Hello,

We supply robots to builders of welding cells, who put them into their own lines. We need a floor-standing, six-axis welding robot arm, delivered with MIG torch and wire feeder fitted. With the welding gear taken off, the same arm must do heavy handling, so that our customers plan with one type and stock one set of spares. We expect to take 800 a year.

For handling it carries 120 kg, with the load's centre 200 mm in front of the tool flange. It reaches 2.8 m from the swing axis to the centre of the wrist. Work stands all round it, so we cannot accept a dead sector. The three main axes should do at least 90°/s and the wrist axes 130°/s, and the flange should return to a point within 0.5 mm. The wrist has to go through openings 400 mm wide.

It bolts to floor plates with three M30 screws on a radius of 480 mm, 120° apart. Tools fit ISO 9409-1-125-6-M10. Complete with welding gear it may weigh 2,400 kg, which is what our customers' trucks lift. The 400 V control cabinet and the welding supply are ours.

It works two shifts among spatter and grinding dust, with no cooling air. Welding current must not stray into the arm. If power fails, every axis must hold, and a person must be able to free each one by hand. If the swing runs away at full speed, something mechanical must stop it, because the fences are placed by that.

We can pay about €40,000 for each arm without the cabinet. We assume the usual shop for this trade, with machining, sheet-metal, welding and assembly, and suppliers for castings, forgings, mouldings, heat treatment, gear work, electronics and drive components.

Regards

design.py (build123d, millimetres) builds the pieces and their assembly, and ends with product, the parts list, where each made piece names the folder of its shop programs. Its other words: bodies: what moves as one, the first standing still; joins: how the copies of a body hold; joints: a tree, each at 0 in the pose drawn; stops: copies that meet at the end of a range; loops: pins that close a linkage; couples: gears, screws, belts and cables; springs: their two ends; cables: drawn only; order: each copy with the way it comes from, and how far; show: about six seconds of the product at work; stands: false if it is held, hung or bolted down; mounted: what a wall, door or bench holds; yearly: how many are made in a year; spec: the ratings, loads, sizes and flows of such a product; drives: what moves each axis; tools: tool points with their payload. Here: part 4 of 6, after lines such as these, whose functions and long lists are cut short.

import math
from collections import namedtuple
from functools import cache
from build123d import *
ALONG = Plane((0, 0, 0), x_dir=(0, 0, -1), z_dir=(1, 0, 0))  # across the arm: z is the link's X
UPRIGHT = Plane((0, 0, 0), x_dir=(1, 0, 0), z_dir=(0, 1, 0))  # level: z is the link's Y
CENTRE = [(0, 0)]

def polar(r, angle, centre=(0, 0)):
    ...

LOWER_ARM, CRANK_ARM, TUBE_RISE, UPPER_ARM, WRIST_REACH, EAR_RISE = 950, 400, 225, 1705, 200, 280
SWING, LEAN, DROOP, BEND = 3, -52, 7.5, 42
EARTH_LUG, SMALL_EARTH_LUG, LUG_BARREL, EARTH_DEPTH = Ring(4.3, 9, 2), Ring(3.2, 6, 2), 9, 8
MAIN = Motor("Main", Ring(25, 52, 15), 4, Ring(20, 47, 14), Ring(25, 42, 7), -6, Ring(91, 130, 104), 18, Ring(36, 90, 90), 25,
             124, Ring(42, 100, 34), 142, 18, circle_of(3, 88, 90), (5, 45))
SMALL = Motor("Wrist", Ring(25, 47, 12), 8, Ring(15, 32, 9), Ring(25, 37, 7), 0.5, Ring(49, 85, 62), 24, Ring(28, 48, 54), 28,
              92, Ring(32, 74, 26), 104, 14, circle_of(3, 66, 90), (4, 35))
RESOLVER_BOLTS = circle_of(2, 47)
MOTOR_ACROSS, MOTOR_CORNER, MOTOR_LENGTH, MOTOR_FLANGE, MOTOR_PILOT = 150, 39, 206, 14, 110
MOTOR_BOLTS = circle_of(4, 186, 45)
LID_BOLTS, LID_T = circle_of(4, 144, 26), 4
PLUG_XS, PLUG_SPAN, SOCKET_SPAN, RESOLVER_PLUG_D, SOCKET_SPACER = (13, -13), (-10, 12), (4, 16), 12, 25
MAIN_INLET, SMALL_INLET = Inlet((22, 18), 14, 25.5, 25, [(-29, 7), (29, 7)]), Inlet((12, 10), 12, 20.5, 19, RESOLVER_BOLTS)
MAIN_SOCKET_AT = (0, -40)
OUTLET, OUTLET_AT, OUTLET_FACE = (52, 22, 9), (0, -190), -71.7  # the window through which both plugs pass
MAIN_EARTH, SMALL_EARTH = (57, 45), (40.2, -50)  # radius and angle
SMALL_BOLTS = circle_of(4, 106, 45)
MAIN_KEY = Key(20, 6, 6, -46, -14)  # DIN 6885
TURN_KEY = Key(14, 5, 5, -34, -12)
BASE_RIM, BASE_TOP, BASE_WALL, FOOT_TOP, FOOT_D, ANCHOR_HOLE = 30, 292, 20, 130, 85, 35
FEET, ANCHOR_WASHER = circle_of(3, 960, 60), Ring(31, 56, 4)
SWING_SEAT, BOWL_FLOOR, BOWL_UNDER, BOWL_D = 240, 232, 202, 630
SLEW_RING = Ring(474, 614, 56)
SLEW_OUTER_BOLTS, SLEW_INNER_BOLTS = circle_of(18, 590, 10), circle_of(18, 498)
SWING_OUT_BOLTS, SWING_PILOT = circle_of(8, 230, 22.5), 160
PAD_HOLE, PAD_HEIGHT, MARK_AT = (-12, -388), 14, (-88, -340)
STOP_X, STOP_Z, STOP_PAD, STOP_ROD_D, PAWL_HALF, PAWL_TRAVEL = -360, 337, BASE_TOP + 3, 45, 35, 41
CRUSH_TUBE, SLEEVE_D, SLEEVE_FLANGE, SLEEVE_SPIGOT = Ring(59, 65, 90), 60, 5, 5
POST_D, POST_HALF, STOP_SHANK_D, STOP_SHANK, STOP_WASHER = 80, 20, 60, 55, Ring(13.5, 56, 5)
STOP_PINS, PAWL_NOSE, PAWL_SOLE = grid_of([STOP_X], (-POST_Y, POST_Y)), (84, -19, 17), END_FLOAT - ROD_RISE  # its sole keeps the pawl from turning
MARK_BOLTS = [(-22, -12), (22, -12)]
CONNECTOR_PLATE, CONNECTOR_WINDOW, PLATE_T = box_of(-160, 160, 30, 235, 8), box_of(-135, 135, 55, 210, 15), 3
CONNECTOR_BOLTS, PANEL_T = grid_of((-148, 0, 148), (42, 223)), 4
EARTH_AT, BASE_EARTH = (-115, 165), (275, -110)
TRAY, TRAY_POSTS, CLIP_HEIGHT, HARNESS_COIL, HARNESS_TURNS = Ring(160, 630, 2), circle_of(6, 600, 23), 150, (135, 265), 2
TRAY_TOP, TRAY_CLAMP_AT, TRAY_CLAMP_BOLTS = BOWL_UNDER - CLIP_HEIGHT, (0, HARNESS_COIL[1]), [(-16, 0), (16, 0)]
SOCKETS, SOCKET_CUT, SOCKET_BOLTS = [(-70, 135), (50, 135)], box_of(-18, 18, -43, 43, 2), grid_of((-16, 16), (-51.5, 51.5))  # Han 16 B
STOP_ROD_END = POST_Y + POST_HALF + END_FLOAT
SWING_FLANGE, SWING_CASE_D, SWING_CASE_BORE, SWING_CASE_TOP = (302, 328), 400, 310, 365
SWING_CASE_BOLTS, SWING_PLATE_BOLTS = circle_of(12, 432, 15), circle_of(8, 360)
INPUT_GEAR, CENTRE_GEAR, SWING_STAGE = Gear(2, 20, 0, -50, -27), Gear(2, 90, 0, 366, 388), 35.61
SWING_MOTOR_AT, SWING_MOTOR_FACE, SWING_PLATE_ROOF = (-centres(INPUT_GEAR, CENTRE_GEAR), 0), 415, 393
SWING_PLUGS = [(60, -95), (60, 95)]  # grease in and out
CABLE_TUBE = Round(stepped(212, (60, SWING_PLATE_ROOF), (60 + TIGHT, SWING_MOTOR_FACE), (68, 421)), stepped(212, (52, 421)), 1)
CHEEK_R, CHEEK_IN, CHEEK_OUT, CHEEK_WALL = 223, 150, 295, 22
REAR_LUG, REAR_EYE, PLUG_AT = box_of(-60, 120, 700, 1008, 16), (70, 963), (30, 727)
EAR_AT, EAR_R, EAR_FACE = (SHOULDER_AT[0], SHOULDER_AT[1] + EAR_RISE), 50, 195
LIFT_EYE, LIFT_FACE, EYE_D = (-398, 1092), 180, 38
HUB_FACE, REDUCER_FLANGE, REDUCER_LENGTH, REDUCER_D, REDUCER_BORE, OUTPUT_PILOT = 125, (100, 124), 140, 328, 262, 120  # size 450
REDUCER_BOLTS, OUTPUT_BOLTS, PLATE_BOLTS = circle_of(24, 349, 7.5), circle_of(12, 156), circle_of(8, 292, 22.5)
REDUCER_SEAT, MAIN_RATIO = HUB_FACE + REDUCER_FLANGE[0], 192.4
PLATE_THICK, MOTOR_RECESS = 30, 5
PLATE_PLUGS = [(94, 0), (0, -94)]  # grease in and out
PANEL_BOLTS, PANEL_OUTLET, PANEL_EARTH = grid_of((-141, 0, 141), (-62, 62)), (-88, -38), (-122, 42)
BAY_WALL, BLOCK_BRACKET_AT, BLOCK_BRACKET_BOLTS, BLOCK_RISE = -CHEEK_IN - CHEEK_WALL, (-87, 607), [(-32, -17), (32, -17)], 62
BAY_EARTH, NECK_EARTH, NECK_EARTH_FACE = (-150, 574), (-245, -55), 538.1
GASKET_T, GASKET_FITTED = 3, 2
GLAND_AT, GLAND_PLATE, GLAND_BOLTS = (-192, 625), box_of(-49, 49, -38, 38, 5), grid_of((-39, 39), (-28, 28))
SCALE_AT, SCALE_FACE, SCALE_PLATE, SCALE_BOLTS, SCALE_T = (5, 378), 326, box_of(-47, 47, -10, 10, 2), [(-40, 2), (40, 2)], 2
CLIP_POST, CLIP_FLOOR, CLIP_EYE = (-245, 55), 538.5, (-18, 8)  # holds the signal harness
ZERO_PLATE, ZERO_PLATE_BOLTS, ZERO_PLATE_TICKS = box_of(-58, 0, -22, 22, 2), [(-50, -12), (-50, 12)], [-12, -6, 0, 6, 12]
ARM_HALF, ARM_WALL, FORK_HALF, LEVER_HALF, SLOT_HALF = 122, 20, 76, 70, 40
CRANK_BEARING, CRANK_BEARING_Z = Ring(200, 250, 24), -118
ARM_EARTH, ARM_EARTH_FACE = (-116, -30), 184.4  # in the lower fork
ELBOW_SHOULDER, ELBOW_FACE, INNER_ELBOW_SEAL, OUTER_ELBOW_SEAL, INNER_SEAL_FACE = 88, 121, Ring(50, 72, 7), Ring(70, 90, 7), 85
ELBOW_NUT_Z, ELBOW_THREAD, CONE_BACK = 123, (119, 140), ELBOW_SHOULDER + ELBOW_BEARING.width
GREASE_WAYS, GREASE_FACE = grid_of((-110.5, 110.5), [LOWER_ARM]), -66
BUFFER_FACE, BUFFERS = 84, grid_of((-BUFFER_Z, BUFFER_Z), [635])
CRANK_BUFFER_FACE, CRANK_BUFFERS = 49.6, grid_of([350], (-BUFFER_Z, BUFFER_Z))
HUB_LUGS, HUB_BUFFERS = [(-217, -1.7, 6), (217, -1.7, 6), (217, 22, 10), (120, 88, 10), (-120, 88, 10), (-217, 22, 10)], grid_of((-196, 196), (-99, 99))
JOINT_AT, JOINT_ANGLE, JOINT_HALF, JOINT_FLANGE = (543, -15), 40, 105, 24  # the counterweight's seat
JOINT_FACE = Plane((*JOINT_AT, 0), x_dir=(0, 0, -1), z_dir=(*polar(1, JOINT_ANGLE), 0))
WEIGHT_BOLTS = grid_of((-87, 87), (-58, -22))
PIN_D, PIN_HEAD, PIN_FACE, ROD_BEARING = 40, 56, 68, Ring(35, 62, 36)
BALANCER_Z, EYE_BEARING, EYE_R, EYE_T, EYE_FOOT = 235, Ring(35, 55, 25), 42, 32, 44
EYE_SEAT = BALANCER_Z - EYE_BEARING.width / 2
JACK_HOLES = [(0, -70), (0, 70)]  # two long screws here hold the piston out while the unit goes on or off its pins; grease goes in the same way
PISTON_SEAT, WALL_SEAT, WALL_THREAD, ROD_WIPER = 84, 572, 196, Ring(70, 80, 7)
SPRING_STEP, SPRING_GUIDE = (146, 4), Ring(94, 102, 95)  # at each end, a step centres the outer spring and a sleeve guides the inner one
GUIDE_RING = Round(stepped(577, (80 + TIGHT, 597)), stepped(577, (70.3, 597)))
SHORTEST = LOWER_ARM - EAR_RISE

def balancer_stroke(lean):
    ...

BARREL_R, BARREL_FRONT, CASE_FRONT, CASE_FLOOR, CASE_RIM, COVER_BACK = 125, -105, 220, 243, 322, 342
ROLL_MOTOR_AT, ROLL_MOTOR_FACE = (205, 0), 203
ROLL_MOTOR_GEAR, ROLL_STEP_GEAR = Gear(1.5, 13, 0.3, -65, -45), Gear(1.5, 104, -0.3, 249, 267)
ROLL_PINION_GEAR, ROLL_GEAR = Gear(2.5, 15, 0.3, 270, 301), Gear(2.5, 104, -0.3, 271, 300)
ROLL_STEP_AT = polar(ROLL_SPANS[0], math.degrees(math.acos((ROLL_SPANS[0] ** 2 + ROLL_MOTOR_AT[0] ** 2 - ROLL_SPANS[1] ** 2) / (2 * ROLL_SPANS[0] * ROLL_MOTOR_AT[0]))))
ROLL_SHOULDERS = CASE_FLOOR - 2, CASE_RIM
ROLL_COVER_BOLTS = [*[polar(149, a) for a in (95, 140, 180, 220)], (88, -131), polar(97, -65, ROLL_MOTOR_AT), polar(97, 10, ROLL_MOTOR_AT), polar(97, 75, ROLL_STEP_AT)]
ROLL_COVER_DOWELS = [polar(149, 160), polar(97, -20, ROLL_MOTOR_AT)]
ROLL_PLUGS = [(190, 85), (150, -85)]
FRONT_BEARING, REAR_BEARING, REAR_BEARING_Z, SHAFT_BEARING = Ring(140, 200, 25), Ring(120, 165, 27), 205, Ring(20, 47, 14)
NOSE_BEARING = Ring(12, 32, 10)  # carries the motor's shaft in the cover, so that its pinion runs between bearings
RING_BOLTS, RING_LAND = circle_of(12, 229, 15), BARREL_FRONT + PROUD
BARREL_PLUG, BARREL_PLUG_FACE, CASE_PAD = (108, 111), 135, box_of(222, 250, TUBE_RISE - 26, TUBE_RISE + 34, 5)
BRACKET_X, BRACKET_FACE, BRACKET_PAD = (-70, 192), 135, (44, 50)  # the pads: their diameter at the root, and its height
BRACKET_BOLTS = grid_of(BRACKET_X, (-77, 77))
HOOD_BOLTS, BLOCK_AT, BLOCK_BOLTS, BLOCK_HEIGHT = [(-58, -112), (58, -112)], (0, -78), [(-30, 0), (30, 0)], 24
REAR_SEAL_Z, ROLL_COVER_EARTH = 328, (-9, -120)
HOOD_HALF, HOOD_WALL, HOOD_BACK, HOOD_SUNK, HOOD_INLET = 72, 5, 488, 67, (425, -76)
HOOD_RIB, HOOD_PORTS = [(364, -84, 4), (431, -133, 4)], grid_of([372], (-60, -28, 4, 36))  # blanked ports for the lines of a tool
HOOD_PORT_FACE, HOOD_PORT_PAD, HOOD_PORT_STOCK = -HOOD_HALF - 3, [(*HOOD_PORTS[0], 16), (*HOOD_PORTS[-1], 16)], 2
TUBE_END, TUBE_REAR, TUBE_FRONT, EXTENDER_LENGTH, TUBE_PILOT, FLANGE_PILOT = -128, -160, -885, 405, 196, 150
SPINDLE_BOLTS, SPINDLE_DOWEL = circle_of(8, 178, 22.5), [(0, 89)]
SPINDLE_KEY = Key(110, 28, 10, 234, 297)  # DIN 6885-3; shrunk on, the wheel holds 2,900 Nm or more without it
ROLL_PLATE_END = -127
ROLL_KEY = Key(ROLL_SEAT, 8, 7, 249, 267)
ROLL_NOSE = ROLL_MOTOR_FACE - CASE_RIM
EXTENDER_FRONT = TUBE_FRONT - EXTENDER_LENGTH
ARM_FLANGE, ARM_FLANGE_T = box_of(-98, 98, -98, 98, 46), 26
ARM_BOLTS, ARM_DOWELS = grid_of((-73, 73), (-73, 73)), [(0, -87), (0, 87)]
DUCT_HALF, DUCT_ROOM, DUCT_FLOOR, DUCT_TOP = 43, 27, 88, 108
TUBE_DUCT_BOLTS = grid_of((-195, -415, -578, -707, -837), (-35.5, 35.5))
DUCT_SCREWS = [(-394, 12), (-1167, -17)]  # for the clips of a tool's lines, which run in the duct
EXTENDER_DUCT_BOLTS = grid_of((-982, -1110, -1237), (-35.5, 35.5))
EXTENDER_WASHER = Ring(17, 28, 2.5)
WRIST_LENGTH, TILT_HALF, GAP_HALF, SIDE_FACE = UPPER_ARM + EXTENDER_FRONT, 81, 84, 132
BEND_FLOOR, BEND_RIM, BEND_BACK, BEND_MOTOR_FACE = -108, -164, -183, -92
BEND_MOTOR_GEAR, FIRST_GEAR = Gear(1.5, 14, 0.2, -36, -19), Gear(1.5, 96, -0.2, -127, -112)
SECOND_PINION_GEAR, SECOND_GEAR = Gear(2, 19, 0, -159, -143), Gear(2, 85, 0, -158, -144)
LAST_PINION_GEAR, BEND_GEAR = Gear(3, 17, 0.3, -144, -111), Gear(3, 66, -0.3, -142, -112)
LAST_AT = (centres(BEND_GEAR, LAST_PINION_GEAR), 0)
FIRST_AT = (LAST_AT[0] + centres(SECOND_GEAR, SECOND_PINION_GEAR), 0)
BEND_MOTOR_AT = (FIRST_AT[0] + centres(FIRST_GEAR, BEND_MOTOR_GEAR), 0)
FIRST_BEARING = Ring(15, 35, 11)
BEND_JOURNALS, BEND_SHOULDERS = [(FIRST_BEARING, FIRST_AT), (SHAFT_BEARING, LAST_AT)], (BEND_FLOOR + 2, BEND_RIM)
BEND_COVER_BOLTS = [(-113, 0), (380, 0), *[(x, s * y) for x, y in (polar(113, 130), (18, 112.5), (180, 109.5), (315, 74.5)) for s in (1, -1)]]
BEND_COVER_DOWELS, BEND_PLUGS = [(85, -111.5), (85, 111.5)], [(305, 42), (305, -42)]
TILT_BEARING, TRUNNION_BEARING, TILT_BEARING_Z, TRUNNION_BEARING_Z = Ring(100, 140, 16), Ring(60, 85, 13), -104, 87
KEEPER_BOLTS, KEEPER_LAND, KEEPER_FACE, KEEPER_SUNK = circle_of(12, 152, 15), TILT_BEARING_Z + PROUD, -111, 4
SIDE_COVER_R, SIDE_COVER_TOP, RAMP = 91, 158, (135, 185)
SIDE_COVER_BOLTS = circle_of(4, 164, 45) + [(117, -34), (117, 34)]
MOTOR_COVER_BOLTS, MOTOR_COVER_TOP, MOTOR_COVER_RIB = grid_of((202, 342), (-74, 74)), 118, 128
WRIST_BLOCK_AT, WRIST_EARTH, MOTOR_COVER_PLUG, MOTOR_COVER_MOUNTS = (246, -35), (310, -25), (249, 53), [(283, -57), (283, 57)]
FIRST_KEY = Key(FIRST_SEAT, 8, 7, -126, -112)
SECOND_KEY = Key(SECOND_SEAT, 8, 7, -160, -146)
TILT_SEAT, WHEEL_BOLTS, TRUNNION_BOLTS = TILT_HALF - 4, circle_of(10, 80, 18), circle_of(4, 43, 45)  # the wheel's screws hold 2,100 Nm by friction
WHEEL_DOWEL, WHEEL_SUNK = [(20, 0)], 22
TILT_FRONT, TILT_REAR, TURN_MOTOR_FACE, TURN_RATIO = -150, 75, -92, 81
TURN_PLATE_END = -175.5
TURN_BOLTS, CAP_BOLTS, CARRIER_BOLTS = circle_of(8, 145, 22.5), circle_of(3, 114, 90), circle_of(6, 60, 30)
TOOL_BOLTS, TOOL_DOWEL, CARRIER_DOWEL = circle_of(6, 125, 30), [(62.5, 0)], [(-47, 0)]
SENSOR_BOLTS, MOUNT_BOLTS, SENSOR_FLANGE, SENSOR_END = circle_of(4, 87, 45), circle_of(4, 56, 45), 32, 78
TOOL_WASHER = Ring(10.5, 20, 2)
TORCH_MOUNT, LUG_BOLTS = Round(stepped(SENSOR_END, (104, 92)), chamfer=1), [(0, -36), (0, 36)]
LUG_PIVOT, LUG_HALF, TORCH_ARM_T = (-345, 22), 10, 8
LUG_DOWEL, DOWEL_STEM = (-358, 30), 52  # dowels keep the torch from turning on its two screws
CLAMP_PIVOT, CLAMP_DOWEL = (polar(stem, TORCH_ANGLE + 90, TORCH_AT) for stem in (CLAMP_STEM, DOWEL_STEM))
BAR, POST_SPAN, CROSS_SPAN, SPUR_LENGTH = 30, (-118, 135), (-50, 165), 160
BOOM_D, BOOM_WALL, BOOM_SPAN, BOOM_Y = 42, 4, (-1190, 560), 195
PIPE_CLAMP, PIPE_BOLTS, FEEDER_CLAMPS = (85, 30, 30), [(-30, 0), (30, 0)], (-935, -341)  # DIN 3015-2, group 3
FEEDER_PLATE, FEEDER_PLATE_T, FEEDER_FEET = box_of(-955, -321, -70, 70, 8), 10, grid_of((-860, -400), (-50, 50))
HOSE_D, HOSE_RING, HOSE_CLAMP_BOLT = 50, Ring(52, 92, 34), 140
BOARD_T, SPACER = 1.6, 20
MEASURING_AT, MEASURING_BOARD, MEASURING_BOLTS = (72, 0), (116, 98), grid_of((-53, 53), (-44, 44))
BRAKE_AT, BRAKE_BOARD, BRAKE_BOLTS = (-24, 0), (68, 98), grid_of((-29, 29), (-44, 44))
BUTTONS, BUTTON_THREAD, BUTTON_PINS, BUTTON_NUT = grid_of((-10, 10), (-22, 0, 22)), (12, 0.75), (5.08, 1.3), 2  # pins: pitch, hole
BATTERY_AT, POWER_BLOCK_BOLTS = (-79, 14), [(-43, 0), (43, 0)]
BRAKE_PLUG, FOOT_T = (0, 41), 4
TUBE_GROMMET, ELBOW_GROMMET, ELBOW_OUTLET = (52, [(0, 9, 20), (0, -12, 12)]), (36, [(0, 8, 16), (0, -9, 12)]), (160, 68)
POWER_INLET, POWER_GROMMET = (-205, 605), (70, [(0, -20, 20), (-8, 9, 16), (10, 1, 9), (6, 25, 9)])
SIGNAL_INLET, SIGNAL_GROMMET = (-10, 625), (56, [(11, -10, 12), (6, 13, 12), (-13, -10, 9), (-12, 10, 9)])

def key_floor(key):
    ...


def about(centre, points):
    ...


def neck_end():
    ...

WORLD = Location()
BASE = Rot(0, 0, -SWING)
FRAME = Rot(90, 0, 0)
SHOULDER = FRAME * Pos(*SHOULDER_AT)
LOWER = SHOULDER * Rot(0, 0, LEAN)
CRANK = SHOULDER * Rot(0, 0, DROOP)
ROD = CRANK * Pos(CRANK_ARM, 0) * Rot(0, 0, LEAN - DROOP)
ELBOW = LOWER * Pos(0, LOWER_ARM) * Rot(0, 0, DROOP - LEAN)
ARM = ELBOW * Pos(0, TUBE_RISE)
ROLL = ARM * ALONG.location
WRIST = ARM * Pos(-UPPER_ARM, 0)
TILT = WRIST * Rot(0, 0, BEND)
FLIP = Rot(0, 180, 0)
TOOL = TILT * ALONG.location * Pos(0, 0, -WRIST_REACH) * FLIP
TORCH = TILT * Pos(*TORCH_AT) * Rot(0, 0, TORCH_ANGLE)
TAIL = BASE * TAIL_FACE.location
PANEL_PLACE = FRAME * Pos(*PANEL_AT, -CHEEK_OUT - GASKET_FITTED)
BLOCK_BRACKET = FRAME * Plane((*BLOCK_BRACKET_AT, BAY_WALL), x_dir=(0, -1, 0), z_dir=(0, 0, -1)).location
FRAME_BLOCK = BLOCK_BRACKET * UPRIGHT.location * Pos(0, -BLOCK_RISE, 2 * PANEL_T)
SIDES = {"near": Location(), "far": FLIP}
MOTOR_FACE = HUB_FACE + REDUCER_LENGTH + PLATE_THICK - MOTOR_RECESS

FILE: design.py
MOTORS = {1: Pos(*SWING_MOTOR_AT, SWING_MOTOR_FACE) * Rot(0, 0, 180), 2: SHOULDER * Pos(0, 0, MOTOR_FACE), 3: SHOULDER * FLIP * Pos(0, 0, MOTOR_FACE),
          4: ROLL * Pos(*ROLL_MOTOR_AT, ROLL_MOTOR_FACE) * FLIP, 5: WRIST * Pos(*BEND_MOTOR_AT, BEND_MOTOR_FACE) * Rot(0, 0, -90),
          6: TILT * ALONG.location * Pos(0, 0, TURN_MOTOR_FACE) * Rot(0, 0, -90)}
MOTOR_SOCKETS = {axis: at * (Pos(*MAIN_SOCKET_AT, MAIN.brake_z + MAIN.brake.width) if axis <= 4 else Pos(0, 0, SMALL.brake_z + SMALL.brake.width + 3 + SOCKET_SPACER))
                 for axis, at in MOTORS.items()}
INLETS = {axis: MAIN_INLET if axis <= 4 else SMALL_INLET for axis in MOTORS}
WRIST_BLOCK = WRIST * Pos(*WRIST_BLOCK_AT, DUCT_TOP) * FLIP

# ================================================================ copies, joins and order of assembly
# Screws are of grade 12.9. They (but for the earth screws), the lock nuts, the elbow shafts, the balancers' end walls and the rod plugs are set with thread-locking compound.
places, bodies, joins, joints, couples, loops, springs, order = {}, {"base": []}, [], [], [], [], [], []
motor_parts, motor_inlets, earth_points = {}, {}, {}


def spot(place, x=0, y=0, z=0):
    return [round(v, 3) for v in (place * Pos(x, y, z)).position]


def heading(place, x=0, y=0, z=1):
    return [round(v, 6) for v in (place * Pos(x, y, z)).position - place.position]


def up(z):
    return Pos(0, 0, z)


def copy_of(piece, body, place):
    places.setdefault(piece, []).append(place)
    bodies.setdefault(body, []).append(f"{piece}-{len(places[piece])}")
    return bodies[body][-1]


def put(steps, names, way=None, travel=0):
    steps.append({"put": names, "from": way, "travel": travel} if way else {"put": names})


def fit(steps, piece, body, place, travel=0, way=(0, 0, 1), onto=None, join="press"):
    """One copy, brought in along its own axis; a negative travel comes from the other end."""
    name = copy_of(piece, body, place)
    put(steps, [name], travel and heading(place, *[math.copysign(1, travel) * v for v in way]), abs(travel))
    if onto:
        joins.append([name, onto, join])
    return name


def screws(steps, size, length, body, frame, points, z, way=1, travel=None, aside=0):
    """A pattern of screws; with "aside", each is first brought in sideways from that far outside the pattern."""
    names = [copy_of(f"Screw M{size}x{length}", body, frame * Pos(x, y, z) * (FLIP if way < 0 else WORLD)) for x, y in points]
    travel = travel or length + 5
    if aside:
        steps.extend({"put": [name], "path": [heading(frame, z=way * travel), heading(frame, *Vector(point).normalized() * aside)]} for name, point in zip(names, points))
    else:
        put(steps, names, heading(frame, z=way), travel)


def earth_point(steps, name, body, place, length=8, lug=EARTH_LUG):
    fit(steps, "Earth lug" if lug is EARTH_LUG else "Small earth lug", body, place, 12)
    screws(steps, round(lug.bore), length, body, place, CENTRE, lug.width, travel=20)
    earth_points[name] = body, place * Pos(lug.outside, 0)


def bearing(steps, piece, place, travel, inner, outer):
    """Both rings in one step; inner and outer are (body, the copy that the ring is pressed onto)."""
    rings = [copy_of(f"{piece} {ring} ring", body, place) for ring, (body, _) in (("inner", inner), ("outer", outer))]
    put(steps, rings, heading(place, z=math.copysign(1, travel)), abs(travel))
    joins.extend([ring, seat, "press"] for ring, (_, seat) in zip(rings, (inner, outer)) if seat)
    return rings


def group(name):
    order.append({"group": name, "steps": []})
    return order[-1]["steps"]


def hinge(name, on, moves, place, way=(0, 0, 1), **more):
    joints.append({"name": name, "type": "hinge", "on": on, "moves": moves, "at": spot(place), "axis": heading(place, *way), **more})


def key_in(steps, piece, key, body, place, shaft):
    # keys (h9 in P9) and dowels (m6 in H7) are tight by their tolerances; drawn size on size
    return fit(steps, piece, body, place * Pos(0, key_floor(key), key.z0), 30, (0, 1, 0), shaft)


def meshed(turn, gear, centre, mate, mate_centre):
    """The angle at which the mate's teeth fall into those of a gear that stands at "turn"."""
    line = math.degrees(math.atan2(mate_centre[1] - centre[1], mate_centre[0] - centre[0]))
    return line + 180 + 180 / mate.teeth - (turn - line) * gear.teeth / mate.teeth


def build_motor(axis, motor, body, shaft_piece, turn=0, key=None, nose=50):
    at, rotor, kind = MOTORS[axis], f"rotor {axis}", motor.name
    spin = at * Rot(0, 0, turn)
    steps = group(rotor)
    shaft = fit(steps, shaft_piece, rotor, spin)
    magnets = fit(steps, f"{kind} rotor", rotor, spin * up(motor.rotor_z), 170, onto=shaft)
    front = bearing(steps, f"{kind} front bearing", at * up(motor.front_z), -nose - 40, (rotor, shaft), (body, None))
    steps, (radius, angle) = group(f"shield {axis}"), MAIN_EARTH if motor is MAIN else SMALL_EARTH
    shield = fit(steps, f"{kind} motor shield", body, at)
    earth_point(steps, axis, body, at * Rot(0, 0, angle + 90) * Pos(0, -radius, motor.brake_z), lug=EARTH_LUG if motor is MAIN else SMALL_EARTH_LUG)
    steps = group(f"motor {axis}")
    housing = fit(steps, f"{kind} motor housing", body, at)
    stator = fit(steps, f"{kind} stator", body, at * up(motor.stator_z), 190, onto=housing, join="glue")  # a shrink fit would let go in the warm aluminium
    put(steps, ["@" + rotor], heading(at), nose + 220)
    bearing(steps, f"{kind} rear bearing", at * up(motor.shield_z), 90, (rotor, shaft), (body, shield))
    put(steps, [f"@shield {axis}"], heading(at), 90)
    joins.extend([[front[1], housing, "press"], [shield, housing, "press"]])
    brake = [copy_of(f"{kind} brake", body, at * up(motor.brake_z)), copy_of(f"{kind} brake hub", rotor, spin * up(motor.brake_z))]
    put(steps, brake, heading(at), 80)
    back = motor.brake_z + motor.brake.width
    screws(steps, *motor.brake_screw, body, at, motor.brake_bolts, back, travel=90)
    resolver = [copy_of("Resolver", body, at * up(back)), copy_of("Resolver rotor", rotor, spin * up(back))]
    put(steps, resolver, heading(at), 50)
    if motor is MAIN:
        screws(steps, 3, 8, body, at, RESOLVER_BOLTS, back + 3, travel=50)
    else:
        put(steps, [copy_of("Socket spacer", body, at * Pos(*point, back + 3)) for point in RESOLVER_BOLTS], heading(at), 50)
    motor_inlets[axis] = fit(steps, "Motor socket" if motor is MAIN else "Wrist motor socket", body, MOTOR_SOCKETS[axis], 50), housing
    screws(steps, 3, 8, body, MOTOR_SOCKETS[axis], INLETS[axis].bolts, FOOT_T, travel=50)
    joins.extend([[brake[1], shaft, "press"], [resolver[1], shaft, "press"]])
    fit(steps, f"{kind} motor seal", body, at * up(motor.seal_z), -nose - 20, onto=housing)
    if motor is MAIN:
        fit(steps, "Motor O-ring", body, at * up(-4), -nose - 10)
    else:
        fit(steps, "Wrist O-ring", body, at * up(14), 160)
    pinion = shaft
    if key:
        key_in(steps, key[0], key[1], rotor, spin, shaft)
        pinion = fit(steps, key[2], rotor, spin * Rot(0, 0, 90), -50, onto=shaft)
    hinge(rotor, body, rotor, at * up(motor.front_z))
    motor_parts[axis] = [stator, magnets]
    return pinion


def connect_motor(steps, axis, body):
    """A main motor is then closed."""
    at, (socket, housing) = MOTORS[axis], motor_inlets[axis]
    for piece, x, z in zip(("Motor plug" if axis <= 4 else "Wrist motor plug", "Resolver plug"), PLUG_XS, (0, INLETS[axis].rise - SMALL_INLET.rise)):
        plug = copy_of(piece, body, MOTOR_SOCKETS[axis] * Pos(x, 0, z))
        steps.append({"put": [plug], "path": [heading(at, 0, -50, 0)] if axis <= 4 else [heading(at, 0, -12, 0), heading(at, z=40)]})
        joins.append([plug, socket, "press"])
    if axis <= 4:
        fit(steps, "Grommet", body, at * UPRIGHT.location * Pos(*OUTLET_AT, OUTLET_FACE) * FLIP, 20, onto=housing)
        fit(steps, "Lid gasket", body, at * up(MOTOR_LENGTH + GASKET_FITTED - GASKET_T), 20)
        fit(steps, "Motor lid", body, at * up(MOTOR_LENGTH + GASKET_FITTED), 20)
        screws(steps, 5, 16, body, at, LID_BOLTS, MOTOR_LENGTH + GASKET_FITTED + LID_T)


def build_balancer(side, z):
    top, ear = Vector(polar(LOWER_ARM, 90 + LEAN)) + (0, 0, z), Vector(0, EAR_RISE, z)
    at = SHOULDER * Plane(top, x_dir=(0, 0, z), z_dir=ear - top).location
    out, case, rod = at * up(balancer_stroke(LEAN)), f"{side} balancer", f"{side} balancer rod"
    eyes = [at * Plane((0, 0, 0), x_dir=(0, -1, 0), z_dir=(1, 0, 0)).location, out * Plane((0, 0, SHORTEST), x_dir=(0, 1, 0), z_dir=(1, 0, 0)).location]
    steps = group(f"{side} piston")  # MIG welds throughout
    piston_rod = fit(steps, "Piston rod", rod, out)
    piston = fit(steps, "Piston", rod, out, -40, onto=piston_rod, join="weld")
    fit(steps, "Spring guide", rod, out * up(PISTON_SEAT + SPRING_STEP[1]), 550, onto=piston)
    fit(steps, "Guide bush", rod, out, -60, onto=piston_rod)
    steps = group(f"{side} end wall")
    wall = fit(steps, "Balancer end wall", case, at)
    fit(steps, "Guide ring", case, at, 40, onto=wall)
    fit(steps, "Rod wiper", case, at * up(GUIDE_RING.outer[0][2] + ROD_WIPER.width) * FLIP, -20, onto=wall)
    fit(steps, "Spring guide", case, at * up(WALL_SEAT - SPRING_STEP[1]) * FLIP, 30, onto=wall)
    steps = group(f"{side} balancer head")
    head = fit(steps, "Balancer head", case, at)
    fit(steps, "Guide tube", case, at, 20, onto=head, join="weld")
    top_eye = fit(steps, "Balancer eye", case, eyes[0], 20, (0, 1, 0), head, "weld")
    steps = group(f"{side} rod end")
    plug = fit(steps, "Rod plug", rod, out)
    low_eye = fit(steps, "Balancer eye", rod, eyes[1], 20, (0, 1, 0), plug, "weld")
    steps = group(case)
    tube = fit(steps, "Balancer tube", case, at)
    put(steps, [f"@{side} balancer head"], heading(at, z=-1), 550)
    joins.append([head, tube, "weld"])
    put(steps, [f"@{side} piston"], heading(at), 550)  # all welding and painting is done before the greased springs go in
    for piece, step in (("Outer spring", 0), ("Inner spring", SPRING_STEP[1])):
        name = fit(steps, piece, case, out * up(PISTON_SEAT + step), 560)
        springs.append({"copy": name, "from": [case, spot(at, z=WALL_SEAT - step)], "to": [rod, spot(out, z=PISTON_SEAT + step)]})
    put(steps, [f"@{side} end wall"], heading(at), 330)  # screwed home under a press; the piston then rests on the head, and the case holds the preload
    for point in JACK_HOLES:
        fit(steps, "Oil plug", case, at * Pos(*point, EYE_R) * FLIP, 20)
    put(steps, [f"@{side} rod end"], heading(at), 40)
    inner_rings = [bearing(steps, "Eye bearing", eye * up(-EYE_BEARING.width / 2), 40, (carrier, None), (body, name))[0]
                   for eye, carrier, body, name in zip(eyes, ("elbow housing", "frame"), (case, rod), (top_eye, low_eye))]
    hinge(f"{side} balancer pivot", "elbow housing", case, eyes[0])
    joints.append({"name": f"{side} balancer stroke", "type": "slide", "on": case, "moves": rod, "at": spot(at, z=595), "axis": heading(at),
                   "range": [-balancer_stroke(LEAN) - 4, balancer_stroke(72) - balancer_stroke(LEAN)]})
    loops.append({"between": [rod, "frame"], "at": spot(eyes[1]), "axis": heading(FRAME)})
    return inner_rings


def build_stop(base):
    at, sleeves = BASE * Pos(STOP_X, 0, STOP_Z) * FRAME, []
    for point in STOP_PINS:
        fit(order, "Stop pin", "base", BASE * Pos(*point, STOP_PAD), 70, onto=base)  # held square by its flats
    for name, side in SIDES.items():
        steps, start = group(f"{name} crush tube"), at * side * up(PAWL_HALF + PAWL_TRAVEL + SLEEVE_FLANGE)
        tube = fit(steps, "Crush tube", "base", start)
        sleeves += [fit(steps, "Stop sleeve", "base", start * end, 15, onto=tube) for end in (FLIP, up(CRUSH_TUBE.width))]
        put(order, [f"@{name} crush tube"], heading(at, -1, 0, 0), 100)
    fit(order, "Stop pawl", "stop pawl", at, -140, (1, 0, 0))
    rod = fit(order, "Stop rod", "base", at, 460)  # greased
    joins.extend([name, rod, "press"] for name in sleeves)
    for side in SIDES.values():
        fit(order, "Stop washer", "base", at * side * up(STOP_ROD_END), 20)
        screws(order, 12, 25, "base", at * side, CENTRE, STOP_ROD_END + STOP_WASHER.width)
    joints.append({"name": "stop pawl", "type": "slide", "on": "base", "moves": "stop pawl", "at": spot(at), "axis": heading(at), "range": [-PAWL_TRAVEL, PAWL_TRAVEL]})


def hang_cable_tray():
    put(order, [copy_of("Clip post", "base", BASE * Pos(*point, BOWL_UNDER) * FLIP) for point in TRAY_POSTS], [0, 0, -1], 20)
    steps, under = group("cable tray"), TRAY_TOP - TRAY.width
    fit(steps, "Cable tray", "base", BASE * up(under))
    fit(steps, "Harness clamp", "base", BASE * Pos(*TRAY_CLAMP_AT, TRAY_TOP), 20)
    screws(steps, 6, 12, "base", BASE, about(TRAY_CLAMP_AT, TRAY_CLAMP_BOLTS), under, -1)
    put(order, ["@cable tray"], [0, 0, -1], 120)
    screws(order, 6, 12, "base", BASE, TRAY_POSTS, under, -1)


def build_base_and_frame():
    input_gear = build_motor(1, MAIN, "frame", "Main motor shaft", -90, ("Motor key", MAIN_KEY, "Swing input gear"))
    steps = group("swing drive")
    case, carrier = copy_of("Swing reducer case", "frame", WORLD), copy_of("Swing reducer carrier", "base", BASE)
    centre = copy_of("Centre gear", "centre gear", Rot(0, 0, meshed(180, INPUT_GEAR, SWING_MOTOR_AT, CENTRE_GEAR, (0, 0))))
    put(steps, [case, carrier, centre])
    motor_plate = fit(steps, "Swing motor plate", "frame", WORLD, 40)  # on flange sealant
    for point in SWING_PLUGS:
        fit(steps, "Oil plug", "frame", Pos(*point, SWING_MOTOR_FACE), 20)
    screws(steps, 10, 50, "frame", WORLD, SWING_PLATE_BOLTS, SWING_MOTOR_FACE - 16, travel=70)
    tube = fit(steps, "Cable tube", "frame", WORLD, 220, onto=motor_plate)
    fit(steps, "Tube grommet", "frame", up(CABLE_TUBE.outer[-1][2]), 30, onto=tube)
    put(steps, ["@motor 1"], [0, 0, 1], 70)
    screws(steps, 10, 25, "frame", MOTORS[1], MOTOR_BOLTS, MOTOR_FLANGE)
    hinge("centre gear", "frame", "centre gear", up(CENTRE_GEAR.z0))
    couples.extend([{"follows": "centre gear", "drive": "axis 1", "ratio": -SWING_STAGE, "between": [centre, carrier], "unit": True},
                    {"follows": "rotor 1", "drive": "centre gear", "ratio": -CENTRE_GEAR.teeth / INPUT_GEAR.teeth, "between": [input_gear, centre]}])

    steps = group("frame")
    frame = fit(steps, "Frame", "frame", FRAME)
    put(steps, ["@swing drive"], [0, 0, -1], 360)
    screws(steps, 12, 45, "frame", WORLD, SWING_CASE_BOLTS, SWING_FLANGE[0], -1, 100)
    put(steps, [copy_of("Slewing inner ring", "frame", up(SWING_SEAT)), copy_of("Slewing outer ring", "base", up(SWING_SEAT))], [0, 0, -1], 100)
    screws(steps, 12, 65, "frame", WORLD, SLEW_INNER_BOLTS, SWING_SEAT + 15, -1, 90)
    for side in SIDES.values():
        fit(steps, "Balancer pin", "frame", FRAME * Pos(*EAR_AT) * side, 150, onto=frame)
    fit(steps, "Blanking plug", "frame", FRAME * Pos(*PLUG_AT, CHEEK_OUT + 4), 20, onto=frame)
    for piece, point in (("Power grommet", POWER_INLET), ("Signal grommet", SIGNAL_INLET)):
        fit(steps, piece, "frame", FRAME * Pos(*point, -CHEEK_IN), 30, onto=frame)
    connect_motor(steps, 1, "frame")
    earth_point(steps, "neck", "frame", FRAME * UPRIGHT.location * Pos(*NECK_EARTH, NECK_EARTH_FACE))
    post = FRAME * UPRIGHT.location * Pos(*CLIP_POST, CLIP_FLOOR)
    fit(steps, "Clip post", "frame", post, 20)
    fit(steps, "Cable clip", "frame", post * up(CLIP_HEIGHT), 20)
    screws(steps, 6, 12, "frame", post, CENTRE, CLIP_HEIGHT + 2)
    fit(steps, "Zero scale", "frame", FRAME * Pos(*SCALE_AT, SCALE_FACE), 20)
    screws(steps, 4, 10, "frame", FRAME, about(SCALE_AT, SCALE_BOLTS), SCALE_FACE + SCALE_T)

    base = fit(order, "Base", "base", BASE)  # on an assembly stand, open from below
    fit(order, "Tube seal", "base", up(222), 80, onto=base)
    put(order, ["@frame"], [0, 0, 1], 120)  # the carrier on flange sealant
    screws(order, 16, 65, "base", BASE, SWING_OUT_BOLTS, BOWL_UNDER - 2, -1, 250)
    screws(order, 12, 75, "base", WORLD, SLEW_OUTER_BOLTS, SWING_SEAT + SLEW_RING.width, travel=190, aside=600)
    for foot in FEET:
        fit(order, "Anchor washer", "base", BASE * Pos(*foot, FOOT_TOP - 1), 180)
        fit(order, "Anchor screw", "base", BASE * Pos(*foot, FOOT_TOP - 1 + ANCHOR_WASHER.width), 340)
    build_stop(base)
    fit(order, "Zero bracket", "base", BASE * Pos(*MARK_AT, BASE_TOP), 60)
    screws(order, 6, 12, "base", BASE, about(MARK_AT, MARK_BOLTS), BASE_TOP + PLATE_T)
    steps = group("connector plate")
    fit(steps, "Connector plate", "base", TAIL)
    earth_point(steps, "connector plate", "base", TAIL * Pos(*EARTH_AT) * FLIP, 6)
    put(order, ["@connector plate"], heading(TAIL), 20)
    screws(order, 6, 12, "base", TAIL, CONNECTOR_BOLTS, PANEL_T)
    for point in SOCKETS:
        socket = fit(order, "Socket", "base", TAIL * Pos(*point, PANEL_T), 30)
        screws(order, 4, 8, "base", TAIL, about(point, SOCKET_BOLTS), PANEL_T + FOOT_T)
        fit(order, "Plug", "base", TAIL * Pos(*point, PANEL_T), 30, onto=socket)
    earth_point(order, "base", "base", BASE * Pos(*BASE_EARTH, BOWL_UNDER) * FLIP)
    fit(order, "Tube grommet", "frame", up(CABLE_TUBE.outer[0][1]) * FLIP, 60, onto=tube)
    hang_cable_tray()


def pin_rod(body, link, lever):
    place = link * Pos(CRANK_ARM, 0) * FLIP
    fit(order, "Rod pin", body, place, 130, onto=lever)
    fit(order, "Rod sleeve", body, place, -70)
    screws(order, 10, 25, body, place, CENTRE, -58, -1, 50)


def build_shoulder():
    gears = {axis: build_motor(axis, MAIN, "frame", "Main motor shaft", key=("Motor key", MAIN_KEY, "Input gear")) for axis in (2, 3)}
    steps = group("lower arm")
    arm = fit(steps, "Lower arm", "lower arm", LOWER)
    for side in SIDES.values():
        fit(steps, "Inner elbow seal", "lower arm", LOWER * Pos(0, LOWER_ARM) * side * up(INNER_SEAL_FACE - INNER_ELBOW_SEAL.width), 60, onto=arm)
    for point in GREASE_WAYS:
        fit(steps, "Grease plug", "lower arm", LOWER * ALONG.location * Pos(*point, GREASE_FACE) * FLIP, 15)
    earth_point(steps, "lower arm", "lower arm", LOWER * UPRIGHT.location * Pos(*ARM_EARTH, ARM_EARTH_FACE) * FLIP)
    crank = fit(steps, "Crank", "crank", CRANK, 300, (0, -1, 0))
    rings = bearing(steps, "Crank bearing", LOWER * up(CRANK_BEARING_Z), -40, ("crank", None), ("lower arm", arm))
    fit(steps, "Crank coupling", "crank", CRANK, -70, onto=rings[0])
    for point in BUFFERS:
        fit(steps, "Buffer", "lower arm", LOWER * ALONG.location * Pos(*point, BUFFER_FACE), 20)
    for point in HUB_BUFFERS:
        fit(steps, "Tall buffer", "lower arm", LOWER * UPRIGHT.location * Pos(*point) * FLIP, 15)
    for point in CRANK_BUFFERS:
        fit(steps, "Tall buffer", "crank", CRANK * UPRIGHT.location * Pos(*point, CRANK_BUFFER_FACE), 15)
    put(order, ["@lower arm"], [0, 0, 1], 520)
    for axis, side, link, body in ((2, SIDES["near"], LOWER, "lower arm"), (3, SIDES["far"], CRANK, "crank")):
        at = SHOULDER * side * up(HUB_FACE)
        carrier = copy_of("Main reducer carrier", body, link * side * up(HUB_FACE))
        put(order, [copy_of("Main reducer case", "frame", at), carrier], heading(at), 190)
        screws(order, 12, 45, "frame", at, REDUCER_BOLTS, REDUCER_FLANGE[1], travel=100)
        screws(order, 16, 150 if axis == 2 else 200, body, link * side, OUTPUT_BOLTS, HUB_FACE + 119, travel=260)
        fit(order, "Motor plate", "frame", at * up(REDUCER_LENGTH), 50)  # on flange sealant
        for point in PLATE_PLUGS:
            fit(order, "Oil plug", "frame", MOTORS[axis] * Pos(*point), 20)
        screws(order, 10, 35, "frame", at, PLATE_BOLTS, REDUCER_LENGTH + PLATE_THICK - 11, travel=55)
        put(order, [f"@motor {axis}"], heading(at), 70)
        screws(order, 10, 25, "frame", MOTORS[axis], MOTOR_BOLTS, MOTOR_FLANGE)
        connect_motor(order, axis, "frame")
        couples.append({"follows": f"rotor {axis}", "drive": f"axis {axis}", "ratio": MAIN_RATIO if axis == 2 else -MAIN_RATIO, "between": [gears[axis], carrier], "unit": True})
    steps = group("parallel rod")
    rod = fit(steps, "Parallel rod", "parallel rod", ROD)
    for y, body in ((0, "crank"), (LOWER_ARM, "elbow housing")):
        bearing(steps, "Rod bearing", ROD * Pos(0, y, -ROD_BEARING.width / 2), 70, (body, None), ("parallel rod", rod))
    put(order, ["@parallel rod"], heading(ROD, 0, 1, 0), 330)
    pin_rod("crank", CRANK, crank)


def build_countershaft(name, body, place, turn, pinion_piece, wheel_piece, key_piece, key, wheel_travel, bearing_z):
    steps = group(name)
    shaft = fit(steps, pinion_piece, name, place * Rot(0, 0, turn))
    key_in(steps, key_piece, key, name, place * Rot(0, 0, turn), shaft)
    wheel = fit(steps, wheel_piece, name, place * Rot(0, 0, turn + 90), wheel_travel, onto=shaft)
    hinge(name, body, name, place * up(bearing_z))
    return shaft, wheel


def gear_couple(follows, drive, gear, driver, between, turned_round=False):
    couples.append({"follows": follows, "drive": drive, "ratio": (1 if turned_round else -1) * driver.teeth / gear.teeth, "between": between})


def bolt_extender(face, way):
    top = face + way * EXTENDER_WASHER.width
    for bolt in ARM_BOLTS:
        washer = copy_of("Extender washer", "arm tube", ROLL * Pos(*bolt, min(face, top)))
        order.append({"put": [washer], "path": [heading(ROLL, z=5 * way), heading(ROLL, *Vector(bolt).normalized() * 100)]})
    screws(order, 16, 50, "arm tube", ROLL, ARM_BOLTS, top, way, aside=100)


def build_upper_arm():
    body, tube_body = "elbow housing", "arm tube"
    turn, nose = meshed(90, ROLL_GEAR, (0, 0), ROLL_PINION_GEAR, ROLL_STEP_AT), NOSE_BEARING.width - ROLL_NOSE
    motor_shaft = build_motor(4, MAIN, body, "Roll motor shaft", 180 - meshed(turn + 90, ROLL_STEP_GEAR, ROLL_STEP_AT, ROLL_MOTOR_GEAR, ROLL_MOTOR_AT), nose=nose)
    step_at = ROLL * Pos(*ROLL_STEP_AT)
    pinion, step_wheel = build_countershaft("roll countershaft", body, step_at, turn, "Roll pinion", "Roll step wheel", "Roll key", ROLL_KEY, -50, CASE_FLOOR)
    steps = group("spindle ring")
    ring = fit(steps, "Spindle ring", body, ROLL)
    fit(steps, "Front seal", body, ROLL * up(-124), -20, onto=ring)
    steps = group(tube_body)
    tube = fit(steps, "Arm tube", tube_body, ARM)
    fit(steps, "Dowel 10x20", tube_body, ROLL * Pos(*SPINDLE_DOWEL[0], TUBE_REAR - 10), 20, onto=tube)
    spindle = fit(steps, "Spindle", tube_body, ROLL, 30)
    screws(steps, 10, 40, tube_body, ROLL, SPINDLE_BOLTS, -140, travel=60)
    put(steps, ["@spindle ring"], heading(ROLL), 490)
    front = bearing(steps, "Front bearing", ROLL * up(BARREL_FRONT), 470, (tube_body, spindle), (body, None))
    fit(steps, "Front lock nut", tube_body, ROLL * up(BARREL_FRONT + FRONT_BEARING.width), 440)

    steps = group("upper arm")
    housing = fit(steps, "Elbow housing", body, ELBOW)
    fit(steps, "Elbow grommet", body, ELBOW * Pos(*ELBOW_OUTLET, -LEVER_HALF) * FLIP, 30, onto=housing)
    fit(steps, "Oil plug", body, ELBOW * Pos(*BARREL_PLUG, BARREL_PLUG_FACE), 20)
    put(steps, ["@arm tube"], heading(ROLL, z=-1), 470)  # the ring, on flange sealant, draws the front bearing into its seat
    screws(steps, 6, 25, body, ROLL, RING_BOLTS, -118.5, -1, 36, aside=150)
    bearing(steps, "Rear bearing", ROLL * up(REAR_BEARING_Z), 160, (tube_body, spindle), (body, housing))  # with a sleeve that bears on both rings
    key = copy_of("Spindle key", tube_body, ROLL * Pos(0, key_floor(SPINDLE_KEY), SPINDLE_KEY.z0))
    steps.append({"put": [key], "path": [heading(ROLL, 0, 10, 0), heading(ROLL, z=120)]})
    bearing(steps, "Shaft bearing", step_at * up(ROLL_SHOULDERS[0] - SHAFT_BEARING.width), 130, ("roll countershaft", pinion), (body, housing))
    put(steps, ["@roll countershaft"], heading(ROLL), 130)
    wheel = fit(steps, "Roll wheel", tube_body, ROLL * Rot(0, 0, 90), 130, onto=spindle)
    fit(steps, "Rear lock nut", tube_body, ROLL * up(ROLL_GEAR.z1), 60)
    outer = bearing(steps, "Shaft bearing", step_at * up(ROLL_SHOULDERS[1]), 40, ("roll countershaft", pinion), (body, None))
    put(steps, ["@motor 4"], heading(MOTORS[4]), nose + 5)
    screws(steps, 10, 25, body, MOTORS[4], MOTOR_BOLTS, MOTOR_FLANGE)
    connect_motor(steps, 4, body)
    bearing(steps, "Nose bearing", ROLL * Pos(*ROLL_MOTOR_AT, CASE_RIM), 40, ("rotor 4", motor_shaft), (body, None))  # warmed, and pushed on
    for point in ROLL_COVER_DOWELS:
        fit(steps, "Dowel 6x14", body, ROLL * Pos(*point, CASE_RIM - 8), 40, onto=housing)
    cover = fit(steps, "Roll cover", body, ROLL, 40)  # on flange sealant
    joins.extend([[front[1], housing, "press"], [key, spindle, "press"], [outer[1], cover, "press"]])
    screws(steps, 8, 25, body, ROLL, ROLL_COVER_BOLTS, COVER_BACK - 9, travel=45)
    fit(steps, "Rear seal", body, ROLL * up(REAR_SEAL_Z), 30, onto=cover)
    for point in ROLL_PLUGS:
        fit(steps, "Oil plug", body, ROLL * Pos(*point, COVER_BACK), 20)
    fit(steps, "Arm connector block", body, ROLL * Pos(*BLOCK_AT, COVER_BACK), 20)
    screws(steps, 4, 10, body, ROLL, about(BLOCK_AT, BLOCK_BOLTS), COVER_BACK + FOOT_T, travel=40)
    earth_point(steps, "roll cover", body, ROLL * Pos(*ROLL_COVER_EARTH, COVER_BACK))
    hood = fit(steps, "Cable hood", body, ARM, 40, (1, 0, 0))
    fit(steps, "Hood grommet", body, ARM * Pos(*HOOD_INLET, -HOOD_HALF) * FLIP, 20, onto=hood)
    for point in HOOD_PORTS:
        fit(steps, "Oil plug", body, ARM * Pos(*point, HOOD_PORT_FACE) * FLIP, 20)
    screws(steps, 8, 90, body, ROLL, HOOD_BOLTS, HOOD_BACK - HOOD_SUNK, travel=170)
    gear_couple("roll countershaft", "axis 4", ROLL_PINION_GEAR, ROLL_GEAR, [pinion, wheel])
    gear_couple("rotor 4", "roll countershaft", ROLL_MOTOR_GEAR, ROLL_STEP_GEAR, [motor_shaft, step_wheel], turned_round=True)

    put(order, ["@upper arm"], heading(ELBOW, 0, 1, 0), 200)
    pin_rod(body, ELBOW, housing)
    fit(order, "Counterweight", "crank", CRANK, 300, (*polar(1, JOINT_ANGLE - 20), 0))
    screws(order, 16, 50, "crank", CRANK * JOINT_FACE.location, WEIGHT_BOLTS, -JOINT_FLANGE, -1, 170, aside=300)
    for name, side in SIDES.items():
        at = ELBOW * side
        fit(order, "Elbow shaft", body, at, 130)
        bearing(order, "Elbow bearing", at * up(ELBOW_SHOULDER), 170, (body, None), ("lower arm", "Lower arm-1"))
        fit(order, "Seal sleeve", body, at, 150)
        fit(order, "Outer elbow seal", "lower arm", at * up(ELBOW_FACE - OUTER_ELBOW_SEAL.width), 150, onto="Lower arm-1")
        fit(order, "Elbow lock nut", body, at * up(ELBOW_NUT_Z), 140)
        build_balancer(name, BALANCER_Z if name == "near" else -BALANCER_Z)
        put(order, [f"@{name} balancer"], heading(at), 130)
        for pivot, carrier in ((at, body), (FRAME * Pos(*EAR_AT) * side, "frame")):
            fit(order, "Pivot cap", carrier, pivot * up(EYE_SEAT + EYE_BEARING.width), 100)
            screws(order, 10, 25, carrier, pivot, CENTRE, EYE_SEAT + EYE_BEARING.width + 7.5, travel=120)
    fit(order, "Dowel 10x20", tube_body, ROLL * Pos(*ARM_DOWELS[0], TUBE_FRONT - 10), -20, onto=tube)
    fit(order, "Extender", tube_body, ARM, -30, (1, 0, 0))
    bolt_extender(TUBE_FRONT - ARM_FLANGE_T, -1)

def build_wrist():
    body, tilt = "arm tube", "tilt body"
    last_turn = meshed(BEND, BEND_GEAR, (0, 0), LAST_PINION_GEAR, LAST_AT)
    first_turn = meshed(last_turn + 90, SECOND_GEAR, LAST_AT, SECOND_PINION_GEAR, FIRST_AT)
    motor_shaft = build_motor(5, SMALL, body, "Bend motor shaft", 90 + meshed(first_turn + 90, FIRST_GEAR, FIRST_AT, BEND_MOTOR_GEAR, BEND_MOTOR_AT))
    input_gear = build_motor(6, SMALL, tilt, "Turn motor shaft", key=("Turn key", TURN_KEY, "Turn input gear"))
    first = build_countershaft("first countershaft", body, WRIST * Pos(*FIRST_AT), first_turn, "Second pinion", "First wheel", "Wrist key", FIRST_KEY, 40, BEND_FLOOR)
    last = build_countershaft("last countershaft", body, WRIST * Pos(*LAST_AT), last_turn, "Last pinion", "Second wheel", "Wrist key", SECOND_KEY, -40, BEND_FLOOR)
    journals = [("First", FIRST_BEARING, FIRST_AT, ("first countershaft", first[0])), ("Shaft", SHAFT_BEARING, LAST_AT, ("last countershaft", last[0]))]
    steps = group("motor cover")
    fit(steps, "Motor cover", body, WRIST)
    fit(steps, "Oil plug", body, WRIST * Pos(*MOTOR_COVER_PLUG, MOTOR_COVER_TOP), 20)
    fit(steps, "Arm connector block", body, WRIST_BLOCK, 20)
    screws(steps, 4, 12, body, WRIST_BLOCK, BLOCK_BOLTS, FOOT_T, travel=40)
    earth_point(steps, "motor cover", body, WRIST * Pos(*WRIST_EARTH, DUCT_TOP) * FLIP)
    steps, across = group("turn reducer"), TILT * ALONG.location
    front = across * up(TILT_FRONT) * FLIP
    carrier = copy_of("Turn reducer carrier", "tool flange", front)
    put(steps, [copy_of("Turn reducer case", tilt, front), carrier])
    fit(steps, "Dowel 6x14", "tool flange", front * Pos(*CARRIER_DOWEL[0], 19), 20, onto=carrier)  # with the carrier's back on an anvil
    steps = group(tilt)
    housing = fit(steps, "Tilt body", tilt, TILT)
    put(steps, ["@motor 6"], heading(across, z=-1), 230)
    screws(steps, 5, 20, tilt, across, SMALL_BOLTS, TURN_MOTOR_FACE, -1, 90)
    put(steps, ["@turn reducer"], heading(front), 50)  # greased for life, on flange sealant
    screws(steps, 6, 30, tilt, front, TURN_BOLTS, 17.5, travel=45)
    fit(steps, "Tool flange", "tool flange", TOOL, 20)
    screws(steps, 10, 25, "tool flange", TOOL, CARRIER_BOLTS, -16.5, travel=45)
    couples.append({"follows": "rotor 6", "drive": "axis 6", "ratio": -TURN_RATIO, "between": [input_gear, carrier], "unit": True})

    steps = group("wrist")
    fork = fit(steps, "Wrist fork", body, WRIST)
    for point in ARM_DOWELS:
        fit(steps, "Dowel 10x20", body, ROLL * Pos(*point, EXTENDER_FRONT - 10), 20, onto=fork)
    bearing(steps, "Trunnion bearing", WRIST * up(TRUNNION_BEARING_Z), -290, (tilt, None), (body, fork))
    for kind, size, point, shaft in journals:
        bearing(steps, f"{kind} bearing", WRIST * Pos(*point, BEND_SHOULDERS[0]), -80, shaft, (body, fork))
    put(steps, ["@motor 5"], heading(WRIST, z=-1), 230)
    screws(steps, 5, 16, body, MOTORS[5], SMALL_BOLTS, 0, -1, 95)
    put(steps, ["@tilt body"], heading(WRIST, -1, 0, 0), 260)
    fit(steps, "Tilt spacer", tilt, TILT, -100)
    locating = bearing(steps, "Tilt bearing", WRIST * up(TILT_BEARING_Z), -80, (tilt, None), (body, fork))
    fit(steps, "Bearing keeper", body, WRIST, -70)
    screws(steps, 4, 10, body, WRIST, KEEPER_BOLTS, KEEPER_FACE + KEEPER_SUNK, -1, 80)
    fit(steps, "Dowel 10x20", tilt, TILT * Pos(*WHEEL_DOWEL[0], -TILT_SEAT - 10), -100, onto=housing)
    wheel = fit(steps, "Bend wheel", tilt, TILT, -90, onto=locating[0])
    screws(steps, 10, 60, tilt, TILT, WHEEL_BOLTS, BEND_GEAR.z0 + WHEEL_SUNK, -1, 110)
    put(steps, ["@first countershaft"], heading(WRIST, z=-1), 70)
    put(steps, ["@last countershaft"], heading(WRIST, z=-1), 80)
    cups = [bearing(steps, f"{kind} bearing", WRIST * Pos(*point, BEND_SHOULDERS[1]) * FLIP, 30, shaft, (body, None))[1] for kind, _, point, shaft in journals]
    for point in BEND_COVER_DOWELS:
        fit(steps, "Dowel 6x14", body, WRIST * Pos(*point, BEND_RIM - 6), -30, onto=fork)
    cover = fit(steps, "Bend cover", body, WRIST, -30)  # on flange sealant; the case holds grease, which the tilt bearing's seals keep in
    joins.extend([cup, cover, "press"] for cup in cups)
    screws(steps, 5, 20, body, WRIST, BEND_COVER_BOLTS, BEND_BACK + 10, -1, 40)
    for point in BEND_PLUGS:
        fit(steps, "Oil plug", body, WRIST * Pos(*point, BEND_BACK) * FLIP, 20)
    fit(steps, "Trunnion", tilt, TILT, 80)
    screws(steps, 6, 40, tilt, TILT, TRUNNION_BOLTS, 107, travel=90)
    connect_motor(steps, 6, tilt)
    steps.append({"put": [copy_of("Tilt cap", tilt, across)], "path": [heading(across, z=12), heading(across, 0, 200, 0)]})
    screws(steps, 5, 45, tilt, across, CAP_BOLTS, 110, travel=70)
    fit(steps, "Side cover", body, WRIST, 30)
    screws(steps, 5, 20, body, WRIST, SIDE_COVER_BOLTS, SIDE_COVER_TOP - 15, travel=45)
    fit(steps, "Fork grommet", body, WRIST * ALONG.location * up(WRIST_LENGTH), 30, onto=fork)
    gear_couple("last countershaft", "axis 5", LAST_PINION_GEAR, BEND_GEAR, [last[0], wheel])
    gear_couple("first countershaft", "last countershaft", SECOND_PINION_GEAR, SECOND_GEAR, [first[0], last[1]])
    gear_couple("rotor 5", "first countershaft", BEND_MOTOR_GEAR, FIRST_GEAR, [motor_shaft, first[1]])

    put(order, ["@wrist"], heading(ROLL, z=-1), 30)
    bolt_extender(EXTENDER_FRONT + ARM_FLANGE_T, 1)
    connect_motor(order, 5, body)
    put(order, ["@motor cover"], heading(WRIST), 60)
    screws(order, 8, 16, body, WRIST, MOTOR_COVER_BOLTS, MOTOR_COVER_TOP - 6, travel=40)
    for piece, bolts in (("Long duct cover", TUBE_DUCT_BOLTS), ("Short duct cover", EXTENDER_DUCT_BOLTS)):
        fit(order, piece, body, ARM * up(DUCT_TOP), 30)
        screws(order, 5, 12, body, ARM, bolts, DUCT_TOP + PLATE_T)
    screws(order, 4, 6, body, ARM, DUCT_SCREWS, DUCT_TOP + PLATE_T)
    for link, at, length in ((body, ARM * Pos(ROLL_PLATE_END, 0, DUCT_TOP + PLATE_T), 12), (tilt, TILT * Pos(TURN_PLATE_END, 0, TILT_HALF - 1) * Rot(0, 0, 180), 8)):
        fit(order, "Zero plate", link, at, 20)
        screws(order, 4, length, link, at, ZERO_PLATE_BOLTS, SCALE_T)


def build_panel():
    at, body = PANEL_PLACE, "frame"
    steps = group("panel")
    panel = fit(steps, "Panel", body, at * up(-PANEL_T))
    buttons = [fit(steps, "Brake button", body, at * Pos(*point), -30) for point in about(BRAKE_AT, BUTTONS)]
    put(steps, [copy_of("Button nut", body, at * Pos(*point)) for point in about(BRAKE_AT, BUTTONS)], heading(at), 30)
    posts = about(MEASURING_AT, MEASURING_BOLTS) + about(BRAKE_AT, BRAKE_BOLTS)
    put(steps, [copy_of("Spacer", body, at * Pos(*point)) for point in posts], heading(at), 10)
    board = fit(steps, "Brake board", body, at * Pos(*BRAKE_AT, SPACER + BOARD_T) * FLIP, -20)
    joins.extend([button, board, "solder"] for button in buttons)
    fit(steps, "Measuring board", body, at * Pos(*MEASURING_AT, SPACER), 20)
    screws(steps, 3, 6, body, at, posts, SPACER + BOARD_T)
    battery = at * Pos(*BATTERY_AT) * Rot(0, 0, 90)
    fit(steps, "Battery", body, battery, 30)
    screws(steps, 4, 8, body, battery, BLOCK_BOLTS, FOOT_T, travel=55)
    earth_point(steps, "panel", body, at * Pos(*PANEL_EARTH), 6)
    fit(steps, "Grommet", body, at * Pos(*PANEL_OUTLET, -PANEL_T) * FLIP, 20, onto=panel)
    steps = group("connector block")
    fit(steps, "Block bracket", body, BLOCK_BRACKET)
    fit(steps, "Frame connector block", body, FRAME_BLOCK, 30)
    screws(steps, 4, 8, body, FRAME_BLOCK, POWER_BLOCK_BOLTS, FOOT_T, travel=35)
    put(order, ["@connector block"], heading(BLOCK_BRACKET), 140)  # the harnesses are plugged in through the open window
    screws(order, 6, 12, body, BLOCK_BRACKET, BLOCK_BRACKET_BOLTS, PANEL_T, travel=140)
    earth_point(order, "bay", body, FRAME * Pos(*BAY_EARTH, BAY_WALL) * FLIP)
    fit(order, "Panel gasket", body, at, -20)
    put(order, ["@panel"], heading(at, z=-1), 120)
    screws(order, 6, 16, body, at, PANEL_BOLTS, -PANEL_T, -1)
    at = FRAME * Pos(*GLAND_AT, CHEEK_OUT)
    gland_plate = fit(order, "Gland plate", body, at, 20)
    screws(order, 6, 12, body, at, GLAND_BOLTS, PLATE_T)
    fit(order, "Grommet", body, at * up(PLATE_T), 20, onto=gland_plate)


def build_torch():
    body = "tool flange"
    fit(order, "Dowel 10x20", body, TOOL * Pos(*TOOL_DOWEL[0], -10), 20, onto="Tool flange-1")
    fit(order, "Insulating disc", body, TOOL, 20)
    put(order, [copy_of("Tool washer", body, TOOL * Pos(*bolt, 5.5)) for bolt in TOOL_BOLTS], heading(TOOL), 20)
    screws(order, 10, 25, body, TOOL, TOOL_BOLTS, 5.5 + TOOL_WASHER.width, travel=45)
    put(order, [copy_of("Sensor flange", body, TOOL), copy_of("Collision sensor", body, TOOL)], heading(TOOL), 20)
    screws(order, 6, 20, body, TOOL, SENSOR_BOLTS, SENSOR_FLANGE - 6, travel=80)
    steps = group("torch holder")
    fit(steps, "Torch mount", body, TOOL)
    lug = fit(steps, "Torch lug", body, TILT, -20, (1, 0, 0))
    fit(steps, "Dowel 6x14", body, TILT * Pos(*LUG_DOWEL, -LUG_HALF - 7), -20, onto=lug)
    screws(steps, 6, 20, body, TOOL, LUG_BOLTS, SENSOR_END + 6.5, -1, 35)
    put(order, ["@torch holder"], heading(TOOL), 20)
    screws(order, 6, 16, body, TOOL, MOUNT_BOLTS, 85.5, travel=40)
    steps, clamp_at = group("torch"), TORCH * ALONG.location
    torch = [copy_of("Torch body", body, TORCH), copy_of("Torch neck", body, TORCH), copy_of("Gas nozzle", body, TORCH * neck_end())]
    put(steps, torch[:1])
    clamp = fit(steps, "Torch clamp", body, clamp_at, 80, onto=torch[0], join="clamp")
    screws(steps, 5, 20, body, clamp_at * ALONG.location, [(0, -31)], -LUG_HALF, -1)
    fit(steps, "Dowel 6x14", body, TILT * Pos(*CLAMP_DOWEL, -LUG_HALF - 7), -20, onto=clamp)
    put(steps, [copy_of("Torch nut", body, TORCH), *torch[1:]], heading(clamp_at), 60)
    fit(order, "Torch arm", body, TILT * up(-LUG_HALF - TORCH_ARM_T), -50)
    screws(order, 8, 25, body, TILT, [LUG_PIVOT], LUG_HALF - 3, travel=35)
    put(order, ["@torch"], heading(TILT), 80)
    screws(order, 8, 25, body, TILT, [CLAMP_PIVOT], LUG_HALF - 3, travel=35)


def build_dress():
    body, top = "elbow housing", POST_SPAN[1]
    steps = group("feeder bracket")  # MIG welds
    rail = fit(steps, "Side rail", body, ARM * Pos(0, top - BAR - 3, BRACKET_FACE + 5))
    bars = []
    for x in BRACKET_X:
        post = fit(steps, "Bracket post", body, ARM * Pos(x, 0, BRACKET_FACE), 50, onto=rail, join="weld")
        bars.append(fit(steps, "Cross bar", body, ARM * Pos(x, top), 30, (0, 1, 0), post, "weld"))
    fit(steps, "Bracket spur", body, ARM * Pos(BRACKET_X[0] - BAR / 2, top + 5, BRACKET_FACE + 5), -30, (1, 0, 0), bars[0], "weld")
    put(order, ["@feeder bracket"], heading(ARM), 200)
    put(order, [copy_of("Bracket washer", body, ARM * Pos(*bolt, BRACKET_FACE + BAR)) for bolt in BRACKET_BOLTS], heading(ARM), 20)
    screws(order, 10, 45, body, ARM, BRACKET_BOLTS, BRACKET_FACE + BAR + TOOL_WASHER.width)
    clamps = [ARM * UPRIGHT.location * Pos(x, 0, BOOM_Y) * Rot(0, 0, 90) for x in BRACKET_X + FEEDER_CLAMPS]
    deck = ARM * UPRIGHT.location * up(BOOM_Y + PIPE_CLAMP[1])
    steps = group("boom")
    fit(steps, "Wire feeder", body, ARM)
    fit(steps, "Feeder plate", body, deck, -20)
    screws(steps, 8, 20, body, deck, FEEDER_FEET, 0, -1)
    halves = [fit(steps, "Pipe clamp", body, at, -30) for at in clamps[2:]]
    boom = fit(steps, "Boom", body, ROLL * Pos(0, BOOM_Y), -50, (0, 1, 0))
    for end, side in zip(BOOM_SPAN, (FLIP, WORLD)):
        fit(steps, "Boom cap", body, ROLL * Pos(0, BOOM_Y, end) * side, 20, onto=boom)
    for at in clamps[2:]:
        halves.append(fit(steps, "Pipe clamp", body, at * FLIP, 30))
        screws(steps, 10, 80, body, at, PIPE_BOLTS, -PIPE_CLAMP[1], -1)
    halves += [fit(order, "Pipe clamp", body, at * FLIP, -30) for at in clamps[:2]]
    put(order, ["@boom"], heading(deck), 50)
    for at in clamps[:2]:
        halves.append(fit(order, "Pipe clamp", body, at, 30))
        screws(order, 10, 90, body, at, PIPE_BOLTS, PIPE_CLAMP[1])
    joins.extend([half, boom, "clamp"] for half in halves)
    fit(order, "Hose clamp", body, ARM, 40, (0, 1, 0))
    screws(order, 10, 25, body, ARM * UPRIGHT.location, [(BRACKET_X[0], 30 - HOSE_CLAMP_BOLT)], top + BAR + 8)
    put(order, [copy_of(piece, "frame", FRAME) for piece in ("Holder foot", "Holder spring", "Holder ring")], heading(FRAME), 40)
    fit(order, "Holder washer", "frame", FRAME * Pos(*LIFT_EYE, CHEEK_IN - 5), -20)
    screws(order, 12, 25, "frame", FRAME, [LIFT_EYE], CHEEK_IN - 5, -1)
